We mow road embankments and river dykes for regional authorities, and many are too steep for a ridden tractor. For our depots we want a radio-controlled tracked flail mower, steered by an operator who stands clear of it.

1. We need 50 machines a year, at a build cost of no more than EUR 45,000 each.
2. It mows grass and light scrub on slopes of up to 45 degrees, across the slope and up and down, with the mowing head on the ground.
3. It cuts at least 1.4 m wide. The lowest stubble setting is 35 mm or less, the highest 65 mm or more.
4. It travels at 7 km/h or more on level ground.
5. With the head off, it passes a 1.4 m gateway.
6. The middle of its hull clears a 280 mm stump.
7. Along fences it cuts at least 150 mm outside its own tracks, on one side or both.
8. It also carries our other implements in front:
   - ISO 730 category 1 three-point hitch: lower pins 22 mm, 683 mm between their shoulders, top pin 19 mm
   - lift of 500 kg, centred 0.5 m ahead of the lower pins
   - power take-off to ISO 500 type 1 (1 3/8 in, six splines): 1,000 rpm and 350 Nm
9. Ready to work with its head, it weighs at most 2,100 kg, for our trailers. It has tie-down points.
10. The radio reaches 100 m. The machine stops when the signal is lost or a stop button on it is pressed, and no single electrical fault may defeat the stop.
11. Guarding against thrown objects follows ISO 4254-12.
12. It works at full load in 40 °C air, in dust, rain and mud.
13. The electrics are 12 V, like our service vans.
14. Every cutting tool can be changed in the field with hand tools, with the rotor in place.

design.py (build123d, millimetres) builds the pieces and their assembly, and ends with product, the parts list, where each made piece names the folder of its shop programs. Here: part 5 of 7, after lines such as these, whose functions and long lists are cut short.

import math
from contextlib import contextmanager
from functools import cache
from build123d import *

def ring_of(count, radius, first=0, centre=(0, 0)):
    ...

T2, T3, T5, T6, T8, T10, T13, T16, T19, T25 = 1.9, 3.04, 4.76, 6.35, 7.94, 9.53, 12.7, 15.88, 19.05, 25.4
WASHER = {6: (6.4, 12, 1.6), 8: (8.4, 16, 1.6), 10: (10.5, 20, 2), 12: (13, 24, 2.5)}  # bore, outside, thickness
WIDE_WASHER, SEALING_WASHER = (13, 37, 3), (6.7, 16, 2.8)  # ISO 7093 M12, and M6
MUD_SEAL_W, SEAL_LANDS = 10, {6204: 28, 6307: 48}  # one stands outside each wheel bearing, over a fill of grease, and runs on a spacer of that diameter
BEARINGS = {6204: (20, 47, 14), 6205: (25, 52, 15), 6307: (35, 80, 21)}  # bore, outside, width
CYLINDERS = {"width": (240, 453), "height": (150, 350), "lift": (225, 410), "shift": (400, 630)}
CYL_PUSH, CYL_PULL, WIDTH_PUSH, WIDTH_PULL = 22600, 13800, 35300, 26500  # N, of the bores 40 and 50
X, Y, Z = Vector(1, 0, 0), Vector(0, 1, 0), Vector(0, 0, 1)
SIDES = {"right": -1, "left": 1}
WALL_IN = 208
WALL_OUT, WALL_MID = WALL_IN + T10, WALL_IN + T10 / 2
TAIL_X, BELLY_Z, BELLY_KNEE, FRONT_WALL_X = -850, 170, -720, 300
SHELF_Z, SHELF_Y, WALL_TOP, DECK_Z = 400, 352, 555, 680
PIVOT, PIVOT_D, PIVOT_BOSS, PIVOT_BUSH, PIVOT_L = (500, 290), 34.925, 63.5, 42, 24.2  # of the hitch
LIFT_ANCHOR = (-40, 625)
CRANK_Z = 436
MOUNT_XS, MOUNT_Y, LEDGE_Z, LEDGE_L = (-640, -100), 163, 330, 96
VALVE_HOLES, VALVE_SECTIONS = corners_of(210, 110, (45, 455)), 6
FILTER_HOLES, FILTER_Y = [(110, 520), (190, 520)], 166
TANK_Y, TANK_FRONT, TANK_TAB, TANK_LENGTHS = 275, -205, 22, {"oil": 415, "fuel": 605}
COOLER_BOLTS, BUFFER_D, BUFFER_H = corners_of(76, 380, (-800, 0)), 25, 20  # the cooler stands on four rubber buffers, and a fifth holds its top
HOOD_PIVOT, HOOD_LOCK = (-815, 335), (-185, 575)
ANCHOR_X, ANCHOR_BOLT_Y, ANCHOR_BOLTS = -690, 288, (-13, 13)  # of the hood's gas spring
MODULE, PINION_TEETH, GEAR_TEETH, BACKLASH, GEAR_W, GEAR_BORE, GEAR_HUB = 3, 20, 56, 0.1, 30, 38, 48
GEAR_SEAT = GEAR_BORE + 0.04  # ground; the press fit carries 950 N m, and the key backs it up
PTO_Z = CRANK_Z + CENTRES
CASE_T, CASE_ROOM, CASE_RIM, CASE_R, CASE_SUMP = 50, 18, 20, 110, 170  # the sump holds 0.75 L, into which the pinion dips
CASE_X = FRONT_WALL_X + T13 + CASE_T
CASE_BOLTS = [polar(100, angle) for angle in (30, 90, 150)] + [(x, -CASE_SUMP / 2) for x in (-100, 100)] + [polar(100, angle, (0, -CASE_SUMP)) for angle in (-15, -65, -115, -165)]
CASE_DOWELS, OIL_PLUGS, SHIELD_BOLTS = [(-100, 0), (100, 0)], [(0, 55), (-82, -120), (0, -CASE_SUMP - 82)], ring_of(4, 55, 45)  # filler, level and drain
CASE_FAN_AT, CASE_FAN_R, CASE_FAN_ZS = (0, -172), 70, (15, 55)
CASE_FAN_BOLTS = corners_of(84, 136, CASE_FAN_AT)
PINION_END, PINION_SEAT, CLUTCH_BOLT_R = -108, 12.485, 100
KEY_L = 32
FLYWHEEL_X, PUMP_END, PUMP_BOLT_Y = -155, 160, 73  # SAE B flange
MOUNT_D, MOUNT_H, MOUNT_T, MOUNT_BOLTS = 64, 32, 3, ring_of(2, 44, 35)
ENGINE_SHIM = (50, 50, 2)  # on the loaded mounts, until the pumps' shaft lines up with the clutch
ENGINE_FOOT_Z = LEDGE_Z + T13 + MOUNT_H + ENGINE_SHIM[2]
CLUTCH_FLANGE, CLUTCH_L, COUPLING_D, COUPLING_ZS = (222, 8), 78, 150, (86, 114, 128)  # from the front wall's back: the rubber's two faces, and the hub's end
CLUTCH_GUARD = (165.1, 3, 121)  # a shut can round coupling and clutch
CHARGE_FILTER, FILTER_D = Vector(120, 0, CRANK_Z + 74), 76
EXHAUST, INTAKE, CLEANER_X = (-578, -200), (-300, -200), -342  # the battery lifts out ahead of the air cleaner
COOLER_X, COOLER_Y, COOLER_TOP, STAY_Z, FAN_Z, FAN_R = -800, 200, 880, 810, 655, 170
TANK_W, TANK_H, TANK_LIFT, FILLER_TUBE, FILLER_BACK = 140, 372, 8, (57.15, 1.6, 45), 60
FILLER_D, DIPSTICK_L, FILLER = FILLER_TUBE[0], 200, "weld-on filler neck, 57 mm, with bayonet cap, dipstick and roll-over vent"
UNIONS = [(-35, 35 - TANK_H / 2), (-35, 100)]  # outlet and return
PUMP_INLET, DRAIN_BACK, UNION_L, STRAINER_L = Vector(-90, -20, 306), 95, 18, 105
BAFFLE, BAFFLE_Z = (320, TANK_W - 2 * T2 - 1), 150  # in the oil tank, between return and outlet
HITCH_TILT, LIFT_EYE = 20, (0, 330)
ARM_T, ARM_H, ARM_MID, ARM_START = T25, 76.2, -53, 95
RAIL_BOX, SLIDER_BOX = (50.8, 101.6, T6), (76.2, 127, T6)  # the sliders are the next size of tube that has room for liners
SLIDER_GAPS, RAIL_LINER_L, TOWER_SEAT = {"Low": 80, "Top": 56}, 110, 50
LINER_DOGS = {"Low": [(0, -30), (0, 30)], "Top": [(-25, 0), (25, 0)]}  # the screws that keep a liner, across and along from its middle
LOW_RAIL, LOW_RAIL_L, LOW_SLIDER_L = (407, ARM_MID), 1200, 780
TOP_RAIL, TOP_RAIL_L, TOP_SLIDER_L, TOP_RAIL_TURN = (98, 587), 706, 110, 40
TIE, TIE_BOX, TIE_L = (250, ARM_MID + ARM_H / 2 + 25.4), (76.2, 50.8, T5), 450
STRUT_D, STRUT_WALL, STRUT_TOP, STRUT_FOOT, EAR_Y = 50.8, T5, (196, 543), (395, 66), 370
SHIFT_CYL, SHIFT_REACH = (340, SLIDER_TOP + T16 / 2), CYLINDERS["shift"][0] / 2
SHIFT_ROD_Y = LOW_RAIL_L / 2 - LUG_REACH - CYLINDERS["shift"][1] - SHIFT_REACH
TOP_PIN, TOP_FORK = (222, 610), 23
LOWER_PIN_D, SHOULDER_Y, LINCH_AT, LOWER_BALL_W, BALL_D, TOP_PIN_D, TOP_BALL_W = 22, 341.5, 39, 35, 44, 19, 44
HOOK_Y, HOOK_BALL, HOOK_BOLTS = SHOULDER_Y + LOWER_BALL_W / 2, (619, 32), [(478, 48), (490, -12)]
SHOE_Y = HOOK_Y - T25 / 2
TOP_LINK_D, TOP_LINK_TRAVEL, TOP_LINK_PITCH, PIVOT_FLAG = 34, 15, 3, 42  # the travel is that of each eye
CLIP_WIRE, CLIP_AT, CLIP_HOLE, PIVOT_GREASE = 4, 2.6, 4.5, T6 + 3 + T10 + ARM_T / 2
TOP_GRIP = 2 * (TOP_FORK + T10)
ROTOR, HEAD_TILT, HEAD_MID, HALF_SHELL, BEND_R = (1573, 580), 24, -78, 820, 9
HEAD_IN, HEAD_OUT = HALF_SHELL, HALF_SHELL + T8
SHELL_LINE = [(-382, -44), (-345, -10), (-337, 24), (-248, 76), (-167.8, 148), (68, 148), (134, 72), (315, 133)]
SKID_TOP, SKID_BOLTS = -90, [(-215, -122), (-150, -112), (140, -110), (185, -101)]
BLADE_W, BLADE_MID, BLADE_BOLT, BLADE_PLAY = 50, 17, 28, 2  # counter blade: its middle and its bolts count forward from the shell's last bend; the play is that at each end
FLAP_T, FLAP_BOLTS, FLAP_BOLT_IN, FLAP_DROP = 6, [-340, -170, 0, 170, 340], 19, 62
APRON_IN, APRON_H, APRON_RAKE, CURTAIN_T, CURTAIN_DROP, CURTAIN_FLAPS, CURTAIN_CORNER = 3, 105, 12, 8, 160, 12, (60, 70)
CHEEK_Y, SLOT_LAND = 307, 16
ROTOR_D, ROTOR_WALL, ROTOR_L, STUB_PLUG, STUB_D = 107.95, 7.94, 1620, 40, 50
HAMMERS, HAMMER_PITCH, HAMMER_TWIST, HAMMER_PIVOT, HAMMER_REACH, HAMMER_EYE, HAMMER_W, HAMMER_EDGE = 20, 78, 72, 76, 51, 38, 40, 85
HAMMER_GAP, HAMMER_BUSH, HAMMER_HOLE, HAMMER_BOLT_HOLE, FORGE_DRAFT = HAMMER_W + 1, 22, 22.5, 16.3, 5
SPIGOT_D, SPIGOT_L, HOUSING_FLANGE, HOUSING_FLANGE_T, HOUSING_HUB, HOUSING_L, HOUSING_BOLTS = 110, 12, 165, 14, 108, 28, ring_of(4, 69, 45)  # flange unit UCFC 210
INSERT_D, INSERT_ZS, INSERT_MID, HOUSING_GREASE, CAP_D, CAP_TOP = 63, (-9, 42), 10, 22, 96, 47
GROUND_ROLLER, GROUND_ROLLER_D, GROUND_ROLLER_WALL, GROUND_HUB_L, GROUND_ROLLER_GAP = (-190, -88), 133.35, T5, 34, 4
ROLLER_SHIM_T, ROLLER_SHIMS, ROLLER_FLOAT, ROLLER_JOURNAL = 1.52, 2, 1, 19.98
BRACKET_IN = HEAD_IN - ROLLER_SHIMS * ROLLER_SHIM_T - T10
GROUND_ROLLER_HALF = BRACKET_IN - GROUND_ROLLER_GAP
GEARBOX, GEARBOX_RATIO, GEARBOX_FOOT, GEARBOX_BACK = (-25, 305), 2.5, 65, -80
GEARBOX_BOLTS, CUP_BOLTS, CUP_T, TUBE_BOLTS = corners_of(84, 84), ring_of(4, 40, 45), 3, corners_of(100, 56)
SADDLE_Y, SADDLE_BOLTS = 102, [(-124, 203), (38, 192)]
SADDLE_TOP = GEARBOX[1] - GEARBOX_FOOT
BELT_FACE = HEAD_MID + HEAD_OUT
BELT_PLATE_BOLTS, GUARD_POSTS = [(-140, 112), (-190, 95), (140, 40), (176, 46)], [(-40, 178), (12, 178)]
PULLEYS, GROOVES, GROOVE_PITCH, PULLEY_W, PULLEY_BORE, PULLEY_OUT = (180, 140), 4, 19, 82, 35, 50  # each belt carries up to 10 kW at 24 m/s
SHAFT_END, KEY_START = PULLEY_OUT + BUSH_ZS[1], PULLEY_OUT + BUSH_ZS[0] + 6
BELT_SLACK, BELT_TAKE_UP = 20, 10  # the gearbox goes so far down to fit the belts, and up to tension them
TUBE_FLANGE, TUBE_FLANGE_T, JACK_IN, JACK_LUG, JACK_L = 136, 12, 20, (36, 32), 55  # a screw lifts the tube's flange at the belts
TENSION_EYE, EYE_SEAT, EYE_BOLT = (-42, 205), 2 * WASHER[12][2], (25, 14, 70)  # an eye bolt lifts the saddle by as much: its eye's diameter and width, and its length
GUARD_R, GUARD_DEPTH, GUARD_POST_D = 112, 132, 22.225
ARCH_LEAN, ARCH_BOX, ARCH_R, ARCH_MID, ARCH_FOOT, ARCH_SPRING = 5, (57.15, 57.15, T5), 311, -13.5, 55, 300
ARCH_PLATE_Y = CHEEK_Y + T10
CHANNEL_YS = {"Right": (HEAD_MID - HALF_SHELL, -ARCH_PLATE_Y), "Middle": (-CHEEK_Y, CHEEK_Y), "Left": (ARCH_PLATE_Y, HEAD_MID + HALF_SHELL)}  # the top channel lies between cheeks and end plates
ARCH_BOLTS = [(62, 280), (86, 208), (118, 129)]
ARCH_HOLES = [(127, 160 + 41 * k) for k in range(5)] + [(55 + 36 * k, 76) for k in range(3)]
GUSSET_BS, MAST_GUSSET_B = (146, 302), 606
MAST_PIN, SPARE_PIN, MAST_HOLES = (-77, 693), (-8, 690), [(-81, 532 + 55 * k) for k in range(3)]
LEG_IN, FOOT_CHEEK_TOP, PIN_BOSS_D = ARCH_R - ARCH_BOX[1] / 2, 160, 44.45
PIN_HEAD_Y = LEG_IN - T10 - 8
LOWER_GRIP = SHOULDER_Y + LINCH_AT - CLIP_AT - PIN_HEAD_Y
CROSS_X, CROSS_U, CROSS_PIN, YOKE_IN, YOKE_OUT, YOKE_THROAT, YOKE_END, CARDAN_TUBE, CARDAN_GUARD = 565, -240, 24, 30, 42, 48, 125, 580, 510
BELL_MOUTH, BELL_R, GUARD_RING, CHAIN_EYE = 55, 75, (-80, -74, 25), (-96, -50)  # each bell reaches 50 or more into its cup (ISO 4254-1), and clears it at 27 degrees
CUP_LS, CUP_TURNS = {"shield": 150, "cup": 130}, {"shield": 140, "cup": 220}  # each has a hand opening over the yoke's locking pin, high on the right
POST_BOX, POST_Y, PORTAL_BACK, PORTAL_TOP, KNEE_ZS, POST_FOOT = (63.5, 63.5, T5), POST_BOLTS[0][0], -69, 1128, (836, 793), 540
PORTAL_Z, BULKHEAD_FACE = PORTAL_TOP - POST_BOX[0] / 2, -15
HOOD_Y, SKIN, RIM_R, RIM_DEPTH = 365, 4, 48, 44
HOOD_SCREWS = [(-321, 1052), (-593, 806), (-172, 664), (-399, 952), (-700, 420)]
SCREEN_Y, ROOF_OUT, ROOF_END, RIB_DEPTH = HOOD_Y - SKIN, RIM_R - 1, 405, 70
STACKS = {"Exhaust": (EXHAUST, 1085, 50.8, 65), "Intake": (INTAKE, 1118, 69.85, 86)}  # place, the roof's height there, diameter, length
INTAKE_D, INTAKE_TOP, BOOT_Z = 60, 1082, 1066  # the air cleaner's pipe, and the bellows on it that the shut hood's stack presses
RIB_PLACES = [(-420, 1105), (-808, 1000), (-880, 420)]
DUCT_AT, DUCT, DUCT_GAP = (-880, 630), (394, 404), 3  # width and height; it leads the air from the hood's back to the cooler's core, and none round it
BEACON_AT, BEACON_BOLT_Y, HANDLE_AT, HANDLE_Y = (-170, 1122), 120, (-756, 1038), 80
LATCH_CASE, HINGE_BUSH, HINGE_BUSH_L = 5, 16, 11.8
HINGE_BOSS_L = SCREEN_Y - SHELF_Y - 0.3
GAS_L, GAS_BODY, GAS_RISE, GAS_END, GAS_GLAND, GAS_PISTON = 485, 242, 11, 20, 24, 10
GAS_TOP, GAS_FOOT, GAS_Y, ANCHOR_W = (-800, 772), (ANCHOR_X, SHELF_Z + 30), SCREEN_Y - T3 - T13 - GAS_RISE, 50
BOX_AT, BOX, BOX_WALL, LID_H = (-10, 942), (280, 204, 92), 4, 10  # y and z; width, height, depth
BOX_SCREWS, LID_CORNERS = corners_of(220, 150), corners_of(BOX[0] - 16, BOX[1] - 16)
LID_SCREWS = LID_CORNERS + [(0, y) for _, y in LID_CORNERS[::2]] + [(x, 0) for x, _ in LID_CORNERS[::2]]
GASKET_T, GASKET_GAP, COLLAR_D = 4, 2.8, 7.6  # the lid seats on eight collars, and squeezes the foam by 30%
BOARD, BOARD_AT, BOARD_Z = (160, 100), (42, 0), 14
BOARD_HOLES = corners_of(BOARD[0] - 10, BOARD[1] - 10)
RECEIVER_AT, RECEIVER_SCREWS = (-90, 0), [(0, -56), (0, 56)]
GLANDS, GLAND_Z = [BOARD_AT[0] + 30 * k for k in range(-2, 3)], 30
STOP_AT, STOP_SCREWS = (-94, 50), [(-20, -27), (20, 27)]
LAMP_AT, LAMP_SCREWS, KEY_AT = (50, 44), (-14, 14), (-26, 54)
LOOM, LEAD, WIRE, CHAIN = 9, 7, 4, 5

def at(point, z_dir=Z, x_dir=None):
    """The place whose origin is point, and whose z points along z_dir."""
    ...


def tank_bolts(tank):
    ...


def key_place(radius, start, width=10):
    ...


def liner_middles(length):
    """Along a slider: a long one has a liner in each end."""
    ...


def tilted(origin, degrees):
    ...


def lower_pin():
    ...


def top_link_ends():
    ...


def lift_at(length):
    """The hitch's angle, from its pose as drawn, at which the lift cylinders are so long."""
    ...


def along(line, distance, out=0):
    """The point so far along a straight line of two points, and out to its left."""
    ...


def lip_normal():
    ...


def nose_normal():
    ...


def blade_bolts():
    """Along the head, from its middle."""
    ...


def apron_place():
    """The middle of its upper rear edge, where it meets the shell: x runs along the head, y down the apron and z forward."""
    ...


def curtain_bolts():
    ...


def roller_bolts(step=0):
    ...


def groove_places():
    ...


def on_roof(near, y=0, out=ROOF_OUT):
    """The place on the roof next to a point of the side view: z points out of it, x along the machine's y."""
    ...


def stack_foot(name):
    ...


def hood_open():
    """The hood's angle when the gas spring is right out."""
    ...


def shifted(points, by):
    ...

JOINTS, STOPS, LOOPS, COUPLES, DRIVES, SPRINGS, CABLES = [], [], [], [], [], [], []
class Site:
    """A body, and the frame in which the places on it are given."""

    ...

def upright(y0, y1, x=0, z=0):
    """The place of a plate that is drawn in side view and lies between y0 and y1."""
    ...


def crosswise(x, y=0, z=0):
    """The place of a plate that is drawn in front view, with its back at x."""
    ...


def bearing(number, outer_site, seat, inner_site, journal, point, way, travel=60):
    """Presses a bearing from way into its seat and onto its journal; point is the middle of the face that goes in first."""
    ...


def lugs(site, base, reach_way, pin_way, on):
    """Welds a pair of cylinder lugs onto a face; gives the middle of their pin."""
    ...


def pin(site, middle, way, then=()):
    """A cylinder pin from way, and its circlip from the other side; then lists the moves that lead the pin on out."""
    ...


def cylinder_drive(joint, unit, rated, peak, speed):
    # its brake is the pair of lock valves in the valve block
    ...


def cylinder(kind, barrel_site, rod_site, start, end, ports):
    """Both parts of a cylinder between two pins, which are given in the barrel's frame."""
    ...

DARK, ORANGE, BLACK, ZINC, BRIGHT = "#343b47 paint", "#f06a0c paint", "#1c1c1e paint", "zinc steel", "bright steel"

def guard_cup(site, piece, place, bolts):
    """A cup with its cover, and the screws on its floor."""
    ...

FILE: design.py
def build_pto(chassis):
    """The spur gearbox and its clutch. Gives the sites of the stub and of the crankshaft."""
    pto, crank = chassis.joint("hinge", "pto", (CASE_X, 0, PTO_Z), -X), chassis.joint("hinge", "crankshaft", (CASE_X, 0, CRANK_Z), -X)
    stub, keyed = at((CASE_X, 0, PTO_Z), X), at((CASE_X, 0, CRANK_Z), X) * Rot(0, 0, 180 / PINION_TEETH)
    with chassis.aside("PTO gearbox", X, 200):
        halves = {-1: chassis.put("Case half", at((CASE_X, 0, PTO_Z), -X, -Y))}
        halves[1] = chassis.copy("Case half", stub)
        with chassis.aside("PTO shafts", X, 160):
            pinion = crank.put("Pinion shaft", keyed)
            with chassis.aside("PTO stub", X, 160):
                shaft = pto.put("PTO shaft", stub)
                pto.put("Key 10x8x32", stub * key_place(GEAR_SEAT / 2, -KEY_L / 2), Y, 15)
                gear = pto.put("PTO gear", stub, -X, 70, press=shaft)
            for end in (-1, 1):
                for number, site, journal, z in ((6307, pto, shaft, PTO_Z), (6205, crank, pinion, CRANK_Z)):
                    bearing(number, chassis, halves[end], site, journal, (CASE_X + end * CASE_ROOM, 0, z), X * end, 140)
        chassis.step([chassis.copy("Dowel", at((CASE_X - 12, y, PTO_Z + z), X), press=halves[-1]) for y, z in CASE_DOWELS], X, 30)
        chassis.step([halves[1]], X, 160)  # on anaerobic flange sealant, which is not drawn
        for end, pieces in ((1, ("Shaft seal 35x52", "Sealing cap 40")), (-1, ("Sealing cap 52", "Shaft seal 25x40"))):
            for piece, z in zip(pieces, (PTO_Z, CRANK_Z)):
                chassis.put(piece, at((CASE_X + end * (CASE_T - 7.5), 0, z), X * end), X * end, 120, press=halves[end])
            chassis.screws("Oil plug", [(CASE_X + end * (CASE_T - 0.5), end * y, PTO_Z + z) for y, z in OIL_PLUGS[end > 0:]], X * end)
        chassis.screws("Breather", [(CASE_X + CASE_T, OIL_PLUGS[0][0], PTO_Z + OIL_PLUGS[0][1])], X)
    chassis.screws("Cap screw M8x110", [(CASE_X + CASE_T, y, PTO_Z + z) for y, z in CASE_BOLTS], X)
    blowing = crosswise(CASE_X + CASE_T, CASE_FAN_AT[0], PTO_Z + CASE_FAN_AT[1])
    fan = chassis.joint("hinge", "gearbox fan", blowing.position + X * sum(CASE_FAN_ZS) / 2, X)
    blower = [chassis.copy("Gearbox fan frame", blowing), fan.copy("Gearbox fan", blowing)]
    chassis.step(blower, X)
    chassis.screws("Cap screw M8x30", [(CASE_X + CASE_T + CASE_FAN_ZS[0] + 3, y, PTO_Z + z) for y, z in CASE_FAN_BOLTS], X)
    DRIVES.append({"joint": fan.body, "by": blower, "rated": 0.045, "peak": 0.07, "speed": 24000})  # 30 W in, 19 W out at 4000 rpm
    guard_cup(chassis, "PTO shield", crosswise(CASE_X + CASE_T, 0, PTO_Z), SHIELD_BOLTS)
    crank.put("Key 8x7x32", keyed * key_place(PINION_SEAT, PINION_END + 5, 8), keyed.x_axis.direction, 12)
    back = Vector(FRONT_WALL_X, 0, CRANK_Z)
    # the clutch is drawn engaged, so crankshaft and pinion are one body; switched off, it lets the PTO stand
    chassis.step([chassis.copy("Clutch field", at(back, -X)), crank.copy("Clutch rotor", at(back, -X, keyed.x_axis.direction))], -X, 60)
    crank.step([crank.copy(piece, at(back, -X, keyed.x_axis.direction)) for piece in ("Coupling flange", "Coupling rubber", "Slip hub")], path=[-X * 25, Z * 400])
    seat = back - X * (CLUTCH_FLANGE[1] + T3)
    with chassis.aside("clutch guard", None, path=[Z * 3, -X * 120, Z * 400]):
        can = chassis.put("Clutch guard", at(seat, -X))
        chassis.put("Clutch guard flange", at(seat, X), X, 30, weld=can)
        chassis.put("Clutch guard lid", at(seat - X * CLUTCH_GUARD[2], -X), -X, 30, weld=can)
    for y, z in ring_of(4, CLUTCH_BOLT_R, 45):
        chassis.screws("Hex bolt M8x20", [seat + Vector(0, y, z)], -X, then=[Y * y / 2, Z * 400])
    COUPLES.append({"follows": crank.body, "drive": pto.body, "ratio": -GEAR_TEETH / PINION_TEETH, "between": [pinion, gear]})
    return pto, crank, keyed.x_axis.direction


def tank_unions(tank, s):
    return [Vector(TANK_FRONT - TANK_LENGTHS[tank] / 2 + x, s * (TANK_Y - TANK_W / 2 - 5), SHELF_Z + TANK_LIFT + TANK_H / 2 + z) for x, z in UNIONS]


def tank_flow(tank, liquid, s, bore):
    """Through a vented tank, from its return to its outlet."""
    outlet, inlet = (tuple(point + Y * s * 4) for point in tank_unions(tank, s))
    return {"of": liquid, "bar": 0.1, "in": inlet, "out": outlet, "bore": bore}


def build_tank(chassis, tank, s):
    length, title = TANK_LENGTHS[tank], tank.capitalize()
    middle, floor = Vector(TANK_FRONT - length / 2, s * TANK_Y, SHELF_Z), TANK_LIFT
    place = at(middle + Vector(s * (length / 2 - T3), 0, floor), -X * s, -Y * s)
    with chassis.aside(f"{tank} tank", None, path=[Z * 15, Y * s * 400]):
        shell = chassis.put(f"{title} tank shell", place)
        if tank == "oil":
            chassis.put("Tank baffle", Pos(middle + Vector((BAFFLE[0] - length) / 2 + T3 + 2, s * (TANK_W / 2 - T2 - BAFFLE[1] / 2), floor + BAFFLE_Z)), -Y * s, weld=shell)
        side = chassis.put(f"{title} tank side", upright(s * (TANK_Y - TANK_W / 2), s * (TANK_Y - TANK_W / 2 + T2), middle.X, SHELF_Z + floor + TANK_H / 2), -Y * s, weld=shell)
        for end in (-1, 1):
            chassis.put("Tank end", at(middle + X * end * length / 2, -Y * end, X * end), X * end, weld=[shell, side])
        for point in tank_unions(tank, s):
            chassis.put(f"{title} tank union", at(point, Y * s), -Y * s, 30, weld=side)
        if tank == "oil":
            chassis.put("Suction elbow", at(tank_unions(tank, s)[0], -Y * s, -Z), -Y * s, STRAINER_L + 25)
        mouth = Vector(TANK_FRONT - T3 - FILLER_BACK, s * TANK_Y, SHELF_Z + floor + TANK_H)
        chassis.put("Filler neck", at(mouth - Z * 8), Z, 30, weld=shell)
        chassis.put("Filler cap", at(mouth + Z * (FILLER_TUBE[2] - 8)), Z, DIPSTICK_L + 20)
        drain = Vector(TANK_FRONT - DRAIN_BACK, s * TANK_Y, SHELF_Z + floor + T2 - UNION_L)
        chassis.put("Fuel tank union", at(drain), -Z, 30, weld=shell)
    chassis.screws("Drain plug", [drain], -Z)
    chassis.screws("Hex bolt M8x12", [(x, s * y, SHELF_Z + T3) for x, y in tank_bolts(tank)], Z)


def build_power(chassis):
    """Gives the site of the PTO stub."""
    pto, crank, clocked = build_pto(chassis)
    chassis.put("Valve block", Location(), path=[Y * 30, Z * 400])
    chassis.screws("Cap screw M8x20", [(x, 10 - WALL_IN, z) for x, z in VALVE_HOLES], Y)
    chassis.put("Oil filter", Location(), Z, 400)
    chassis.screws("Cap screw M8x16", [(x, WALL_IN - 8, z) for x, z in FILTER_HOLES], -Y)
    feet = [Vector(x, s * MOUNT_Y, ENGINE_FOOT_Z) for x in MOUNT_XS for s in (-1, 1)]
    for foot in feet:
        seat = Pos(foot.X, foot.Y, LEDGE_Z + T13)
        chassis.step([chassis.copy(f"Mount {part}", seat) for part in ("base", "rubber", "core")], Z, 400)
        chassis.screws("Cap screw M8x16", [(seat * Pos(*point, MOUNT_T)).position for point in MOUNT_BOLTS], Z)
    chassis.screws("Engine shim", [foot - Z * ENGINE_SHIM[2] for foot in feet], Z)
    flywheel = at((FLYWHEEL_X, 0, CRANK_Z), X, clocked)
    with chassis.aside("engine and pumps", None, path=[-X * 35, Z * 800]):
        engine = [chassis.copy("Engine block", Location()), crank.copy("Crankshaft", flywheel)]
        chassis.step(engine + [chassis.copy(piece, Location()) for piece in ("Starter", "Alternator", "Silencer", "Air cleaner")])
        chassis.step([chassis.copy("Pump case", Location()), crank.copy("Pump shaft", flywheel)], X, 70)
        chassis.screws("Cap screw M12x35", [(FLYWHEEL_X + 15, s * PUMP_BOLT_Y, CRANK_Z) for s in (-1, 1)], X)
        chassis.put("Intake boot", Pos(*INTAKE, BOOT_Z), Z, 30, clamp="Air cleaner-1")
    chassis.put("Charge filter", Pos(CHARGE_FILTER), Z, 300)
    for foot in feet:
        chassis.on_washers("Hex bolt M12x30", 12, [foot + Z * 10], Z, then=[Z * 15, Y * 2 * foot.Y] if foot.X < FLYWHEEL_X else [Z * 400])
    fan = chassis.joint("hinge", "fan", (COOLER_X + 50, 0, FAN_Z), X)
    chassis.screws("Rubber buffer", [(x, y, SHELF_Z - BUFFER_H) for x, y in COOLER_BOLTS], Z)
    with chassis.aside("cooler", Z, 600):
        cooler = [chassis.copy("Cooler", Location()), fan.copy("Fan", at((COOLER_X, 0, FAN_Z), X))]
        chassis.step(cooler)
        chassis.screws("Rubber buffer", [(COOLER_X, -COOLER_Y, STAY_Z)], -Y)
    chassis.on_washers("Hex bolt M8x16", 8, [(x, y, SHELF_Z + 5) for x, y in COOLER_BOLTS], Z)
    chassis.screws("Hex bolt M8x16", [(COOLER_X, -COOLER_Y - BUFFER_H - T8, STAY_Z)], -Y)
    build_tank(chassis, "oil", -1)
    build_tank(chassis, "fuel", 1)
    DRIVES.append({"joint": pto.body, "by": engine, "rated": 360, "peak": 448, "speed": 6000})  # 140 N m at 2800 rpm, less 7 for the alternator, geared down 2.8
    DRIVES.append({"joint": fan.body, "by": cooler, "rated": 2, "peak": 3, "speed": 16800})  # 800 W in, 590 W out at 2800 rpm
    return pto


def hitch_pin(site, link, grip, head, way):
    """A pin from way, and the clip through its end."""
    site.put(f"{link} link pin", at(head, -way, Z), way, grip + 25)
    site.put(f"{link} pin clip", at(Vector(head) - way * (grip + CLIP_AT), -way, -Z), Z, 60)


def build_hitch(chassis):
    """The tilting frame with its cylinders, and the A-frame that slides across it. Gives the A-frame's site."""
    stroke, closed = CYLINDERS["lift"]
    frame = chassis.joint("hinge", "lift", (PIVOT[0], 0, PIVOT[1]), -Y, tilted(PIVOT, HITCH_TILT), range=[math.ceil(lift_at(closed + stroke)), math.floor(lift_at(closed))])
    top_rail_at = lambda y: at((TOP_RAIL[0], y, TOP_RAIL[1]), Y, X.rotate(Axis.Y, -TOP_RAIL_TURN))
    low_rail_at = lambda y: at((LOW_RAIL[0], y, LOW_RAIL[1]), Y)
    for s, boss in zip((-1, 1), ("Pivot boss-1", "Pivot boss-2")):
        chassis.put("Pivot bush", at((PIVOT[0], s * WALL_MID - PIVOT_L / 2, PIVOT[1]), Y), Y * s, 40, press=boss)
    with frame.aside("hitch frame", X, 400):
        rail, arms, towers = frame.put("Low rail", low_rail_at(-LOW_RAIL_L / 2)), [], []
        for s in (-1, 1):
            arms.append(frame.put("Lower arm", upright(s * WALL_MID - ARM_T / 2, s * WALL_MID + ARM_T / 2, (ARM_START + LOW_RAIL[0] - RAIL_BOX[0] / 2) / 2, ARM_MID), -X, weld=rail))
            towers += [frame.put("Tower plate", upright(s * WALL_MID + end * ARM_T / 2, s * WALL_MID + end * (ARM_T / 2 + T10)), Y * end, 100, weld=arms[-1]) for end in (-1, 1)]
        frame.put("Arm tie", at((TIE[0], -TIE_L / 2, TIE[1]), Y), Z, weld=arms)
        top_rail = frame.put("Top rail", top_rail_at(-TOP_RAIL_L / 2), X.rotate(Axis.Y, -TOP_RAIL_TURN), weld=towers)
        for s in (-1, 1):
            frame.put("Rail cap", top_rail_at(s * (TOP_RAIL_L + T3) / 2 - T3 / 2), Y * s, weld=top_rail)
        anchor = frame.put("Shift anchor", upright(LOW_RAIL_L / 2, LOW_RAIL_L / 2 + T19), Y, weld=rail)
        fixed_eye = lugs(frame, (SHIFT_CYL[0], LOW_RAIL_L / 2, SHIFT_CYL[1]), -Y, X, anchor)
    for name, s in SIDES.items():
        face = s * (WALL_MID + ARM_T / 2 + T10)
        with frame.aside(f"{name} pivot pin", Y * s, 60):
            shaft = frame.put("Pivot pin", at((0, face + s * (T6 + 3), 0), -Y * s, -Z))
            frame.put("Pivot flag", upright(face, face + s * T6), Y * s, weld=shaft)
            frame.screws("Grease nipple", [(0, face + s * (T6 + 3), 0)], Y * s)
        frame.screws("Hex bolt M8x16", [(PIVOT_FLAG, face + s * T6, 0)], Y * s)
        start, end = Vector(LIFT_ANCHOR[0], s * WALL_MID, LIFT_ANCHOR[1]), frame.point((LIFT_EYE[0], s * WALL_MID, LIFT_EYE[1]))
        out = (end - start).length - closed
        barrel = chassis.joint("hinge", f"{name} lift cylinder", start, Y, range=[-8, 8])
        piston = barrel.joint("slide", f"{name} lift rod", end, (end - start).normalized(), range=[-out, stroke - out])
        unit = cylinder("lift", barrel, piston, start, end, Z)
        chassis.step(unit, path=[Z * 52, Z * 30 - X * 30, -X * 60, Z * 500])
        pin(chassis, start, Y * s)
        pin(Site(frame.body), end, -Y * s)
        LOOPS.append({"between": [piston.body, frame.body], "at": end, "axis": Y})
        STOPS.extend({"joint": piston.body, "at": limit, "between": unit} for limit in (-out, stroke - out))
    cylinder_drive("lift", unit, 8000, 8800, 10)  # one cylinder is named, but both pull, at 180 bar

    slide = frame.joint("slide", "side shift", (LOW_RAIL[0], 0, LOW_RAIL[1]), Y, range=[-SHIFT_REACH, SHIFT_REACH])
    moving_eye = Vector(SHIFT_CYL[0], SHIFT_ROD_Y, SHIFT_CYL[1])
    unit = cylinder("shift", frame, slide, fixed_eye, moving_eye, Z)
    frame.step(unit, Z, 200)
    pin(frame, fixed_eye, -X)
    with slide.aside("A-frame", -Y, 1000):
        slider = slide.put("Low slider", low_rail_at(-LOW_SLIDER_L / 2))
        for name, s in SIDES.items():
            slide.put("Hook shoe", upright(s * SHOE_Y, s * (SHOE_Y - T19)), X, weld=slider)
            slide.put(f"{name.capitalize()} strut ear", upright(s * EAR_Y, s * (EAR_Y - T10)), Z, weld=slider)
        slide.put("Shift lug", at(moving_eye - Z * T16 / 2), Z, weld=slider)
        with slide.aside("struts", Z, 150):
            slider = slide.put("Top slider", top_rail_at(-TOP_SLIDER_L / 2))
            for s in (-1, 1):
                bracket = slide.put("Top bracket", upright(s * TOP_FORK, s * (TOP_FORK + T10)), X, weld=slider)
                top, foot = Vector(STRUT_TOP[0], s * (TOP_FORK + T10), STRUT_TOP[1]), Vector(STRUT_FOOT[0], s * (EAR_Y - T10 - T19), STRUT_FOOT[1])
                way = (foot - top).normalized()
                strut = slide.put("Strut", at(top, way, -Y * s + way * way.Y * s), Y * s, weld=bracket)
                slide.put("Strut foot", at(foot, Y * s, Vector(way.X, 0, way.Z)), Y * s, weld=strut)
        for s in (-1, 1):
            slide.screws("Hex bolt M16x30", [(STRUT_FOOT[0], s * EAR_Y, STRUT_FOOT[1])], Y * s)
        for name, rail_at, length in (("Low", low_rail_at, LOW_SLIDER_L), ("Top", top_rail_at, TOP_SLIDER_L)):
            for y in (z - length / 2 for z in liner_middles(length)):
                slide.put(f"{name} liner", rail_at(y - RAIL_LINER_L / 2), Y * math.copysign(1, y), RAIL_LINER_L + 10)
                slide.screws("Button screw M8x10", [(rail_at(y) * Pos(SLIDER_BOX[0] / 2, *dog)).position for dog in LINER_DOGS[name]], rail_at(y).x_axis.direction)
    pin(slide, moving_eye, Z, then=[X * 150, Z * 300])
    STOPS.extend({"joint": slide.body, "at": end, "between": unit} for end in (-SHIFT_REACH, SHIFT_REACH))
    cylinder_drive(slide.body, unit, CYL_PULL, CYL_PUSH, 80)
    for s in (-1, 1):
        hook = slide.copy("Quick hook", at((0, s * HOOK_Y, 0), -Y))
        slide.step([hook, slide.copy("Hook ball", at((HOOK_BALL[0], s * HOOK_Y - LOWER_BALL_W / 2, HOOK_BALL[1]), Y))], Y * s)
        slide.screws("Hex bolt M16x45", [(u, s * (SHOE_Y + T25), w) for u, w in HOOK_BOLTS], Y * s)
    return slide


def build_cardan(pto, head_frame):
    """The shaft on the carrier's stub; its far yoke closes the loop through hitch and head."""
    head = Site("chassis", head_frame)
    near, far = Vector(CROSS_X, 0, PTO_Z), head.point((CROSS_U, 0, GEARBOX[1]))
    way = (far - near).normalized()
    square = Y.cross(way) * -1
    first = pto.joint("hinge", "first cross", near, Y)
    outer = first.joint("hinge", "outer shaft", near, square)
    inner = outer.joint("slide", "inner shaft", near + way * CARDAN_GUARD, way, range=[-30, 200], comes_out=True)
    second = inner.joint("hinge", "second cross", far, square)
    parts = [pto.copy("Cardan yoke", Pos(near)), first.copy("Cardan cross", at(near, square, way)), second.copy("Cardan cross", at(far, square, way))]
    for site, title, place in ((outer, "outer", at(near, square, -way)), (inner, "inner", at(far, square, way))):
        guard = site.joint("hinge", f"{title} guard", (place * Pos(sum(GUARD_RING[:2]) / 2, 0, 0)).position, way, slack=True)
        parts += [site.copy(f"Cardan {title} half", place), guard.copy(f"Cardan {title} guard", place)]
        eye = (place * Pos(CHAIN_EYE[0], 0, CHAIN_EYE[1])).position
        body, rim, down = ("chassis", Vector(CASE_X + CASE_T + CUP_LS["shield"] - 8, 0, PTO_Z - 99), -Z) if site is outer else ("head", head.point((GEARBOX[0] + GEARBOX_BACK - CUP_LS["cup"] + 8, 0, GEARBOX[1] - 99)), head.way(-Z))
        lead(CHAIN, guard.body, eye, eye - square * (100 if site is outer else 75), body, rim + down * 35, rim, finish=ZINC)
    parts.append(Site("gearbox input", head_frame).copy("Cardan yoke", at((CROSS_U, 0, GEARBOX[1]), Z, -X)))
    pto.step(parts, X, 100)
    LOOPS.extend({"between": [second.body, "gearbox input"], "at": far + Y * end * (YOKE_IN + YOKE_OUT) / 2, "axis": Y} for end in (-1, 1))


def keyed_pulley(site, piece, place, shaft):
    """Key and pulley on a shaft whose z = 0 is at place."""
    site.put("Key 10x8x32", place * key_place(PULLEY_BORE / 2, KEY_START), place.x_axis.direction, 15)
    return site.put(piece, place * Pos(0, 0, PULLEY_OUT), Y, 80, clamp=shaft)


def build_rotor(head):
    rotor, stubs = head.joint("hinge", "rotor", (0, HEAD_MID, 0), -Y), {}
    with rotor.aside("rotor", -Z, 300):
        tube = rotor.put("Rotor tube", at((0, HEAD_MID - ROTOR_L / 2, 0), Y))
        for s, piece in ((-1, "Idle stub"), (1, "Driven stub")):
            stubs[s] = rotor.put(piece, at((0, HEAD_MID + s * HEAD_OUT, 0), Y * s), Y * s, 60, weld=tube)
        # two spirals, half a turn apart, which turn back at the middle so that the hammers' pull doesn't bow the tube
        # The rotor is welded and straightened between centres, and then balanced with tacked-on weights, which are not drawn
        spiral = [(HEAD_MID + (k - (HAMMERS - 1) / 2) * HAMMER_PITCH, X.rotate(Axis.Y, k % 2 * 180 + min(k, HAMMERS - 1 - k) // 2 * HAMMER_TWIST)) for k in range(HAMMERS)]
        for y, out in spiral:
            rotor.step([rotor.copy("Hammer lug", at((0, y + start, 0), Y, out), weld=tube) for start in (-HAMMER_GAP / 2 - T10, HAMMER_GAP / 2)], out, 40)
        for k, (y, out) in enumerate(spiral):
            eye, outward = out * HAMMER_PIVOT + Y * y, Y * math.copysign(1, y - HEAD_MID)
            headed = -outward if k in (0, HAMMERS - 1) else outward  # the two end bolts come out toward the middle, away from the side plates
            with rotor.aside(f"hammer {k + 1}", out, 60):
                rotor.joint("hinge", f"hammer {k + 1}", eye, Y, slack=True).put("Hammer", at(eye, out.cross(Y), out))
                rotor.put("Hammer bush", at(eye - Y * HAMMER_GAP / 2, Y), Y, 70)
            rotor.screws("Hex bolt M16x80", [eye + headed * (HAMMER_GAP / 2 + T10)], headed, out)
            rotor.screws("Lock nut M16", [eye - headed * (HAMMER_GAP / 2 + T10)], -headed, out)
    for s in (-1, 1):
        place = at((0, HEAD_MID + s * HEAD_OUT, 0), Y * s, -X * s)
        housing = head.copy("Rotor housing" if s > 0 else "Idle housing", place)
        head.step([housing, rotor.copy("Bearing insert" if s > 0 else "Idle insert", place, clamp=stubs[s])], Y * s, 140)
        flange = [Vector(u, HEAD_MID + s * (HEAD_OUT + HOUSING_FLANGE_T), w) for u, w in HOUSING_BOLTS]
        if s < 0:
            head.put("Bearing cap", place, -Y, 40, press=housing)
            with head.aside("guard ring", -Y, 80):
                ring = head.put("Guard ring", place)
                head.put("Ring face", place * Pos(0, 0, HOUSING_FLANGE_T), -Y, 30, weld=ring)
        else:
            head.screws("Washer M12", flange, Y)
        head.screws("Grease nipple", [(place * Pos(0, HOUSING_HUB / 2, HOUSING_GREASE)).position], Z, travel=10, then=[Y * s * 100])
        under = T3 if s < 0 else WASHER[12][2]
        for way in (-1, 1):
            head.with_nuts("Cap screw M12x40", 12, [point + Y * s * under for point in flange if point.X * way > 0], Y * s, under + HOUSING_FLANGE_T + T8, then=[X * way * 55, -Z * 300])
    return rotor


def build_ground_roller(head):
    u, w = GROUND_ROLLER
    roller = head.joint("hinge", "ground roller", (u, HEAD_MID, w), Y)
    with head.aside("ground roller", -Z, 200):
        tube = roller.put("Roller tube", at((u, HEAD_MID - GROUND_ROLLER_HALF, w), Y))
        hubs = {s: roller.put("Roller hub", at((u, HEAD_MID + s * GROUND_ROLLER_HALF, w), Y * s), Y * s, 40, weld=tube) for s in (-1, 1)}
        for name, s in SIDES.items():
            face, seat = HEAD_MID + s * BRACKET_IN, Vector(u, HEAD_MID + s * (GROUND_ROLLER_HALF - MUD_SEAL_W), w)
            bearing(6204, roller, hubs[s], head, None, seat - Y * s * BEARINGS[6204][2], Y * s)
            roller.put("Mud seal 28x47", at(seat, Y * s), Y * s, 30, press=hubs[s])
            with head.aside(f"{name} roller bracket", Y * s, 40):
                bracket = head.put("Roller bracket", upright(face, face + s * T10, u, w))
                head.put("Roller stub", at((u, face, w), -Y * s), -Y * s, 20, weld=bracket)
    for s in (-1, 1):
        for k in range(ROLLER_SHIMS):
            face = HEAD_MID + s * (HEAD_IN - k * ROLLER_SHIM_T)
            head.put("Roller shim", upright(face, face - s * ROLLER_SHIM_T, u, w), -Z, 300)
        for x, z in roller_bolts():
            head.with_nuts("Hex bolt M12x40", 12, [(x, HEAD_MID + s * HEAD_OUT, z)], Y * s, HEAD_OUT - BRACKET_IN, then=[Z * 15, X * (u - 135 - x), -Z * 300])


def build_counter_blade(head):
    """With the rotor in place, it goes out forward, over the ends of the belt plate's bolts, and then down."""
    nose, up = SHELL_LINE[-2:], Vector(nose_normal().X, 0, nose_normal().Y)
    u, w = along(nose, BLADE_MID, -T5 - T10)
    head.put("Counter blade", at((u, HEAD_MID, w), up, Y), path=[head.way(X * 70 + Z * 10), head.way(-Z * 300)])
    u, w = along(nose, BLADE_BOLT)
    head.screws("Hex bolt M10x20", [(u, HEAD_MID + y, w) for y in blade_bolts()], up)


def build_curtain(head, seams):
    front = Site(head.body, head.base * apron_place())
    front.put("Apron", Location(), Y, 200, weld=seams)
    front.put("Curtain", Pos(0, 0, T5), Z, 100)
    for s in (-1, 1):
        front.put("Flap strip", Pos(s * HALF_SHELL / 2, APRON_H - FLAP_BOLT_IN, T5 + CURTAIN_T), Z, 100)
    grip = T5 + CURTAIN_T + T3
    front.with_nuts("Button screw M8x30", 8, [(*point, grip) for point in curtain_bolts()], Z, grip, then=[Y * 300])

def build_arch(head):
    arch = Site(head.body, tilted(lower_pin(), ARCH_LEAN))
    with arch.aside("arch", -X, 250):
        tube = arch.put("Arch", crosswise(ARCH_MID))
        for s in (-1, 1):
            cap = arch.put("Foot cap", Pos(ARCH_MID, s * ARCH_R, ARCH_FOOT - T8), -Z, 60, weld=tube)
            plate = arch.put("Arch plate", upright(s * ARCH_PLATE_Y, s * (ARCH_PLATE_Y + T10)), X, weld=[tube, cap])
            sleeve = arch.put("Pin sleeve", at((0, s * PIN_HEAD_Y, 0), Y * s), -Y * s, 100, weld=plate)
            arch.put("Foot cheek", upright(s * LEG_IN, s * (LEG_IN - T10)), -Y * s, 100, weld=[tube, cap, sleeve])
            arch.put("Pin boss", at((0, s * (ARCH_PLATE_Y + T10), 0), Y * s), Y * s, weld=plate)
            for b in GUSSET_BS:
                arch.put("Arch gusset", at((0, 0, b + T8 * (s < 0)), Z * s), Y * s, weld=[tube, plate])
            mast = arch.put("Mast plate", upright(s * TOP_FORK, s * (TOP_FORK + T10)), Z, weld=tube)
            arch.put("Mast gusset", at((0, 0, MAST_GUSSET_B + T8 * (s < 0)), Z * s), -X, 100, weld=[tube, mast])
    for s in (-1, 1):
        arch.screws("Hex bolt M16x40", [(a, s * (ARCH_PLATE_Y + T10), b) for a, b in ARCH_BOLTS], Y * s)
        arch.screws("Lock nut M16", [(a, s * CHEEK_Y, b) for a, b in ARCH_BOLTS], -Y * s)
    arch.put("Manual canister", at((0, CHEEK_Y, 0)), path=[arch.way(-Y) * 30, arch.way(Z) * 150, arch.way(X) * 150, arch.way(Z) * 400])
    arch.screws("Hex bolt M10x30", [(a, ARCH_PLATE_Y + T10, b) for a, b in ARCH_HOLES[2:4]], Y)
    return arch


def build_head(a_frame, pto):
    """The flail head on its three pins, and the drive from the carrier's stub to its rotor."""
    frame = tilted(ROTOR, HEAD_TILT)
    build_cardan(pto, frame)
    head = a_frame.joint("hinge", "head", (HOOK_BALL[0], 0, HOOK_BALL[1]), -Y, frame, range=[-2, 2])
    lip = Vector(lip_normal().X, 0, lip_normal().Y)
    on_lip = lambda y, out: Vector(along(SHELL_LINE, FLAP_BOLT_IN, out)[0], y, along(SHELL_LINE, FLAP_BOLT_IN, out)[1])
    centre = Vector(GEARBOX[0], 0, GEARBOX[1])
    with head.aside("flail head", X, 500):
        shells = [head.put("Shell half", upright(*[HEAD_MID - HALF_SHELL / 2] * 2))]
        shells.append(head.put("Shell half", upright(*[HEAD_MID + HALF_SHELL / 2] * 2), Y, weld=shells[0]))
        ends = [head.put(f"{name.capitalize()} end plate", upright(HEAD_MID + s * HEAD_IN, HEAD_MID + s * HEAD_OUT), Y * s, weld=shells[s > 0]) for name, s in SIDES.items()]
        cheeks = [head.put("Cheek", upright(s * CHEEK_Y, s * ARCH_PLATE_Y), Z, weld=shells[s > 0]) for s in (-1, 1)]
        seams = {"Right": [shells[0], ends[0], cheeks[0]], "Middle": shells + cheeks, "Left": [shells[1], ends[1], cheeks[1]]}
        channels = {name: head.put(f"{name} top channel", upright(*ys), Z, weld=seams[name]) for name, ys in CHANNEL_YS.items()}
        head.put("Cross bar", at((GROUND_ROLLER[0] - 93, HEAD_MID + HEAD_IN, -57), -Y), -Z, weld=ends)  # the roller's scraper
        brackets = [head.put("Gearbox bracket", upright(s * SADDLE_Y, s * (SADDLE_Y + T8)), Z, weld=channels["Middle"]) for s in (-1, 1)]
        head.put("Tension lug", at((TENSION_EYE[0], -SADDLE_Y - T8 - JACK_LUG[1] / 2, SADDLE_TOP)), -Y, 60, weld=brackets[0])
        build_curtain(head, shells + ends)
        rotor = build_rotor(head)
        build_counter_blade(head)
        build_ground_roller(head)
        for s in (-1, 1):
            head.put("Skid", upright(HEAD_MID + s * HEAD_OUT, HEAD_MID + s * (HEAD_OUT + T6)), Y * s)
            head.screws("Button screw M8x14", [(u, HEAD_MID + s * (HEAD_OUT + T6), w) for u, w in SKID_BOLTS], Y * s)
            middle = HEAD_MID + s * HALF_SHELL / 2
            head.put("Flap", upright(middle, middle), lip)
            head.put("Flap strip", at(on_lip(middle, FLAP_T), lip, Y), lip)
            head.with_nuts("Button screw M8x25", 8, [on_lip(middle + y, FLAP_T + T3) for y in FLAP_BOLTS], lip, T3 + FLAP_T + T5, then=[-Z * 300])

        taking, giving = head.joint("hinge", "gearbox input", centre, X), head.joint("hinge", "gearbox output", centre, -Y)
        belt_side = at(centre + Y * BELT_FACE, Y)
        with head.aside("gearbox", Z, 300):
            plate = head.put("Saddle plate", at((GEARBOX[0], 0, SADDLE_TOP - T10)))
            for s in (-1, 1):
                head.put("Saddle bar", upright(s * (SADDLE_Y - 0.2), s * (SADDLE_Y - 0.2 - T13)), Y * s, weld=plate)
            shafts = [giving.copy("Gearbox output", belt_side), taking.copy("Gearbox input", at(centre, -X, Y))]
            head.step([head.copy("Gearbox housing", at(centre)), *shafts], Z)
            head.screws("Hex bolt M12x30", [(GEARBOX[0] + x, y, SADDLE_TOP - T10) for x, y in GEARBOX_BOLTS], -Z)
            guard_cup(head, "Guard cup", at(centre + X * GEARBOX_BACK, -X), CUP_BOLTS)
        for s in (-1, 1):
            head.on_washers("Hex bolt M12x25", 12, [(u, s * (SADDLE_Y + T8), w) for u, w in SADDLE_BOLTS], Y * s)
        eye = Vector(TENSION_EYE[0], -SADDLE_Y - T8, TENSION_EYE[1])
        for k in (0, 1):
            head.screws("Washer M12", [eye - Y * k * WASHER[12][2]], -Y)
        head.put("Eye bolt", at(eye - Y * (EYE_SEAT + EYE_BOLT[1] / 2)), path=[head.way(-Z * 36), -Y * 100])
        head.screws("Hex bolt M12x40", [eye - Y * (EYE_SEAT + EYE_BOLT[1])], -Y)
        head.screws("Lock nut M12", [(eye.X, eye.Y - EYE_SEAT - EYE_BOLT[1] / 2, SADDLE_TOP + T13)], Z, travel=40)
        with head.aside("belt plate", Y, 150):
            plate = head.put("Belt plate", upright(BELT_FACE, BELT_FACE + T8))
            pad = centre + Vector(0, BELT_FACE - JACK_IN, -TUBE_FLANGE / 2)
            under = pad - Z * (BELT_SLACK + 0.5 + T13)
            head.put("Jack lug", at(under + Y * (JACK_IN - JACK_LUG[1] / 2)), -Y, 60, weld=plate)
            head.step([head.copy("Guard post", at((u, BELT_FACE + T8, w), Y)) for u, w in GUARD_POSTS], Y)
            head.screws("Hex bolt M10x25", [(u, BELT_FACE, w) for u, w in GUARD_POSTS], -Y)
            with head.aside("jack screw", -Z, JACK_L):
                head.put("Hex bolt M12x55", at(pad - Z * JACK_L, -Z))
                head.put("Nut M12", at(under, -Z), Z, JACK_L)
        for u, w in BELT_PLATE_BOLTS:
            head.with_nuts("Hex bolt M10x30", 10, [(u, BELT_FACE + T8, w)], Y, 2 * T8, then=[-Z * 30, X * (max(u, -100) - u), -Z * 400])
        head.put("Nut plate", upright(BELT_FACE + T8, BELT_FACE + 2 * T8, *GEARBOX), Y, 150)
        for u, w in TUBE_BOLTS:
            head.on_washers("Hex bolt M10x30", 10, [centre + Vector(u, BELT_FACE - TUBE_FLANGE_T, w)], -Y, then=[X * u, Z * 300])
        pulleys = [keyed_pulley(rotor, "Rotor pulley", at((0, BELT_FACE, 0), Y), "Driven stub-1"), keyed_pulley(giving, "Gearbox pulley", belt_side, shafts[0])]
        belts = [head.copy("V-belt", upright(*[BELT_FACE + PULLEY_OUT + y] * 2)) for y in groove_places()]
        head.step(belts, in_place="wound")  # they are endless, and are laid on while the gearbox is lowered in its slots
        with head.aside("belt guard", Y):
            band = head.put("Guard band", at((0, BELT_FACE + T8, 0), Y, centre.normalized()))
            head.put("Guard face", upright(BELT_FACE + T8 + GUARD_DEPTH, BELT_FACE + T8 + GUARD_DEPTH + T2), Y, weld=band)
        head.screws("Hex bolt M10x20", [(u, BELT_FACE + T8 + GUARD_DEPTH + T2, w) for u, w in GUARD_POSTS], Y)
        arch = build_arch(head)
    for s in (-1, 1):
        hitch_pin(arch, "Lower", LOWER_GRIP, (0, s * PIN_HEAD_Y, 0), -Y * s)

    start, end = top_link_ends()
    way = (end - start).normalized()
    link = Site(a_frame.body).joint("hinge", "top link", start, Y, range=[-4, 4])
    turns, up = 360 * TOP_LINK_TRAVEL / TOP_LINK_PITCH, way.cross(Y)
    sleeve = link.joint("screw", "top link sleeve", start + way * 110, way, pitch=TOP_LINK_PITCH, range=[-turns, turns], holds_by=["Top link sleeve-1", "Top link rear eye-1"], comes_out=True)
    spindle = sleeve.joint("screw", "top link eye", end - way * 110, way, pitch=-TOP_LINK_PITCH, range=[-turns, turns], holds_by=["Top link front eye-1", "Top link sleeve-1"], comes_out=True)
    link.step([link.copy("Top link rear eye", at(start, up, way)), sleeve.copy("Top link sleeve", at(start, up, way)), spindle.copy("Top link front eye", at(end, up, -way))], up, 150)
    for site, (u, w) in ((a_frame, TOP_PIN), (arch, MAST_PIN), (arch, SPARE_PIN)):
        hitch_pin(site, "Top", TOP_GRIP, (u, TOP_GRIP / 2, w), Y)
    LOOPS.extend({"between": [spindle.body, head.body], "at": end + Y * s * (TOP_BALL_W / 2 - 2), "axis": Y} for s in (-1, 1))
    COUPLES.append({"follows": giving.body, "drive": taking.body, "ratio": -GEARBOX_RATIO, "between": shafts, "unit": True})
    COUPLES.append({"follows": rotor.body, "drive": giving.body, "between": pulleys, "belt": belts[0]})


def weld_nuts(site, points, way, sheet):
    site.step([site.copy("Weld nut", at(point, way), weld=sheet) for point in points], way, 15)


def build_controls(chassis):
    box = Site(chassis.body, crosswise(BULKHEAD_FACE, *BOX_AT))
    (x, y), deep = (BOX[0] / 2, BOX[1] / 2), BOX[2]
    with box.aside("control box", Z, 150):
        box.put("Control box", Location())
        box.screws("Cable gland", [(u, -y, GLAND_Z) for u in GLANDS], -Y)
        box.screws("Gland nut", [(u, BOX_WALL - y, GLAND_Z) for u in GLANDS], Y)
        station = at((STOP_AT[0], y, STOP_AT[1]), Y, Z)
        button = box.joint("slide", "stop button", (STOP_AT[0], y + 92, STOP_AT[1]), -Y, range=[0, 5], holds_by=["Stop button-1", "Stop station-1"])
        stop = [box.copy("Stop station", station), button.copy("Stop button", station)]
        box.step(stop, Y, 30)
        STOPS.extend({"joint": button.body, "at": end, "between": stop} for end in (0, 5))
        box.screws("Cap screw M4x12", [(station * Pos(u, w, -BOX_WALL)).position for u, w in STOP_SCREWS], -Y)
        box.step([box.copy(piece, Pos(-x, *LAMP_AT)) for piece in ("Green lamp", "White lamp")], -X, 30)
        box.screws("Cap screw M4x12", [(BOX_WALL - x, LAMP_AT[0] + v, LAMP_AT[1]) for v in LAMP_SCREWS], X)
        for piece, middle, points, screw, thick in (("Receiver", RECEIVER_AT, RECEIVER_SCREWS, "Tapping screw 4.2x13", 3), ("Controller board", BOARD_AT, BOARD_HOLES, "Tapping screw 2.9x9.5", 1.6)):
            box.put(piece, Pos(*middle, BOARD_Z), Z, 100)
            box.step([box.copy(screw, Pos(*point, BOARD_Z + thick)) for point in shifted(points, middle)], Z, 20)
        box.put("Key switch", at((-x, *KEY_AT), -X), -X, 40)
        box.screws("Key switch nut", [(BOX_WALL - x, *KEY_AT)], X)
    for piece, seat in (("Sealing washer", BOX_WALL), ("Button screw M6x16", BOX_WALL + SEALING_WASHER[2])):
        box.screws(piece, [(*point, seat) for point in BOX_SCREWS], Z, then=[Z * 110, Y * 400])
    box.put("Box gasket", Pos(0, 0, deep), Z, 30)
    box.put("Box lid", Pos(0, 0, deep + GASKET_GAP), Z, 30)
    box.step([box.copy("Tapping screw 4.2x16", Pos(*point, deep + GASKET_GAP + 4)) for point in LID_SCREWS], Z, 25)


def build_gas_spring(chassis, hood, screen, latches):
    """On the right, rod down. In use its sockets are snapped on while the hood is open."""
    foot, top = (Vector(x, -GAS_Y, z) for x, z in (GAS_FOOT, GAS_TOP))
    opened = top.rotate(Axis((HOOD_PIVOT[0], 0, HOOD_PIVOT[1]), -Y), hood_open()) - foot
    way = (top - foot).normalized()
    piston = chassis.joint("hinge", "gas spring rod", foot, -Y, range=[0, way.get_angle(opened)], after=latches)
    tube = piston.joint("slide", "gas spring tube", foot + way * GAS_BODY, way, range=[0, opened.length - (top - foot).length], after=latches)
    LOOPS.append({"between": [tube.body, hood.body], "at": top, "axis": Y})
    hood.put("Stud pad", at(top - Y * GAS_RISE, -Y), Y, 30, weld=screen)
    studs = [hood.copy("Ball stud", at(top - Y * GAS_RISE, Y)), chassis.copy("Ball stud", at(foot + Y * GAS_RISE, -Y))]
    strut = [tube.copy("Gas spring tube", at(top, Y, -way)), piston.copy("Gas spring rod", at(foot, -Y, way))]
    hood.step(studs + strut, Y, 60)
    STOPS.append({"joint": hood.body, "at": hood_open(), "between": strut})
    with chassis.aside("spring anchor", Y, 40):
        anchor = chassis.put("Spring anchor", crosswise(ANCHOR_X))
        weld_nuts(chassis, [(ANCHOR_X + x, -ANCHOR_BOLT_Y, SHELF_Z + T5) for x in ANCHOR_BOLTS], Z, anchor)
    chassis.screws("Lock nut M6", [foot + Y * (GAS_RISE + T5)], Y)


def build_hood(chassis, portal_top):
    latches = {f"{name} latch": 90 for name in SIDES}
    hood = chassis.joint("hinge", "hood", (HOOD_PIVOT[0], 0, HOOD_PIVOT[1]), -Y, range=[0, hood_open()], after=latches)
    inner = SCREEN_Y - T3
    with hood.aside("hood", None, path=[-X * 20, Z * 1000]):
        roof = hood.put("Roof", Location())
        ribs = [hood.put("Hood rib", crosswise(PORTAL_BACK - T8, 0, on_roof((PORTAL_BACK - T8, 1120), out=ROOF_OUT - T2).position.Z - 0.1), -Z, 100, weld=roof)]
        for near in RIB_PLACES:
            place = on_roof(near, out=ROOF_OUT - T2 - 0.02)
            ribs.append(hood.put("Hood rib", place * Location((0, T8 / 2, 0), (90, 0, 0)), -place.z_axis.direction, 100, weld=roof))
        for turn in (0, 180):
            hood.put("Duct half", on_roof(DUCT_AT, out=ROOF_OUT - T2) * Rot(180, 0, 0) * Rot(0, 0, turn), X, 100, weld=roof)
        for name, (*_, length) in STACKS.items():
            foot = stack_foot(name)
            stack = hood.put(f"{name} stack", at(foot), Z, 30, weld=roof)
        screens = {}
        for s in (-1, 1):
            screens[s] = screen = hood.put("Hood screen", upright(s * inner, s * SCREEN_Y), Y * s, weld=ribs)
            weld_nuts(hood, [(x, s * inner, z) for x, z in HOOD_SCREWS], -Y * s, screen)
            hood.put("Hinge boss", at((HOOD_PIVOT[0], s * SCREEN_Y, HOOD_PIVOT[1]), -Y * s), Y * s, 30, weld=screen)
        build_gas_spring(chassis, hood, screens[-1], latches)
        hood.put("Roof grommet", on_roof(BEACON_AT), Z, 20)
        hood.put("Rain cap", at(foot + Z * length), Z, 30, clamp=stack)
        for name, s in SIDES.items():
            seat = Vector(HOOD_LOCK[0], s * inner, HOOD_LOCK[1])
            place, hook = (at(seat, Y, -Z), "Latch cam") if s < 0 else (at(seat, -Y, -X), "Left latch cam")
            cam = hood.joint("hinge", f"{name} latch", seat, Y, range=[0, 90], holds_by=[f"{hook}-1", f"Latch case-{1 + (s > 0)}"])
            latch = [hood.copy("Latch case", place, weld=screens[s]), cam.copy(hook, at(seat, -Y * s, X))]
            hood.step(latch, -Y * s, 30)
            STOPS.extend({"joint": cam.body, "at": end, "between": latch} for end in (0, 90))
            hood.put(f"{name.capitalize()} hood side", upright(s * HOOD_Y, s * HOOD_Y), Y * s, 80)
            hood.screws("Washer M6", [(x, s * HOOD_Y, z) for x, z in HOOD_SCREWS], Y * s)
            hood.screws("Button screw M6x16", [(x, s * (HOOD_Y + WASHER[6][2]), z) for x, z in HOOD_SCREWS], Y * s)
        for pieces, near, y in ((("Beacon base", "Beacon lens"), BEACON_AT, BEACON_BOLT_Y), (("Handle",), HANDLE_AT, HANDLE_Y)):
            place = on_roof(near)
            hood.step([hood.copy(piece, place) for piece in pieces], place.z_axis.direction, 30)
            hood.screws("Button screw M8x12", [(place * Pos(s * y, 0, -T2 - 0.11 * (near is HANDLE_AT))).position for s in (-1, 1)], -place.z_axis.direction)
    for s in (-1, 1):
        seat = Vector(HOOD_PIVOT[0], s * (SCREEN_Y - HINGE_BOSS_L), HOOD_PIVOT[1])
        hood.put("Hinge bush", at(seat, -Y * s), path=[-Y * s * 30, -Z * 60, Y * s * 400])
        hood.screws("Hex bolt M8x20", [seat - Y * s * HINGE_BUSH_L], -Y * s, then=[-Z * 60, Y * s * 400])
    chassis.screws("Hex bolt M6x20", [(ANCHOR_X + x, -ANCHOR_BOLT_Y, SHELF_Z - T8) for x in ANCHOR_BOLTS], -Z)
    STOPS.append({"joint": hood.body, "at": 0, "between": [ribs[0], portal_top]})
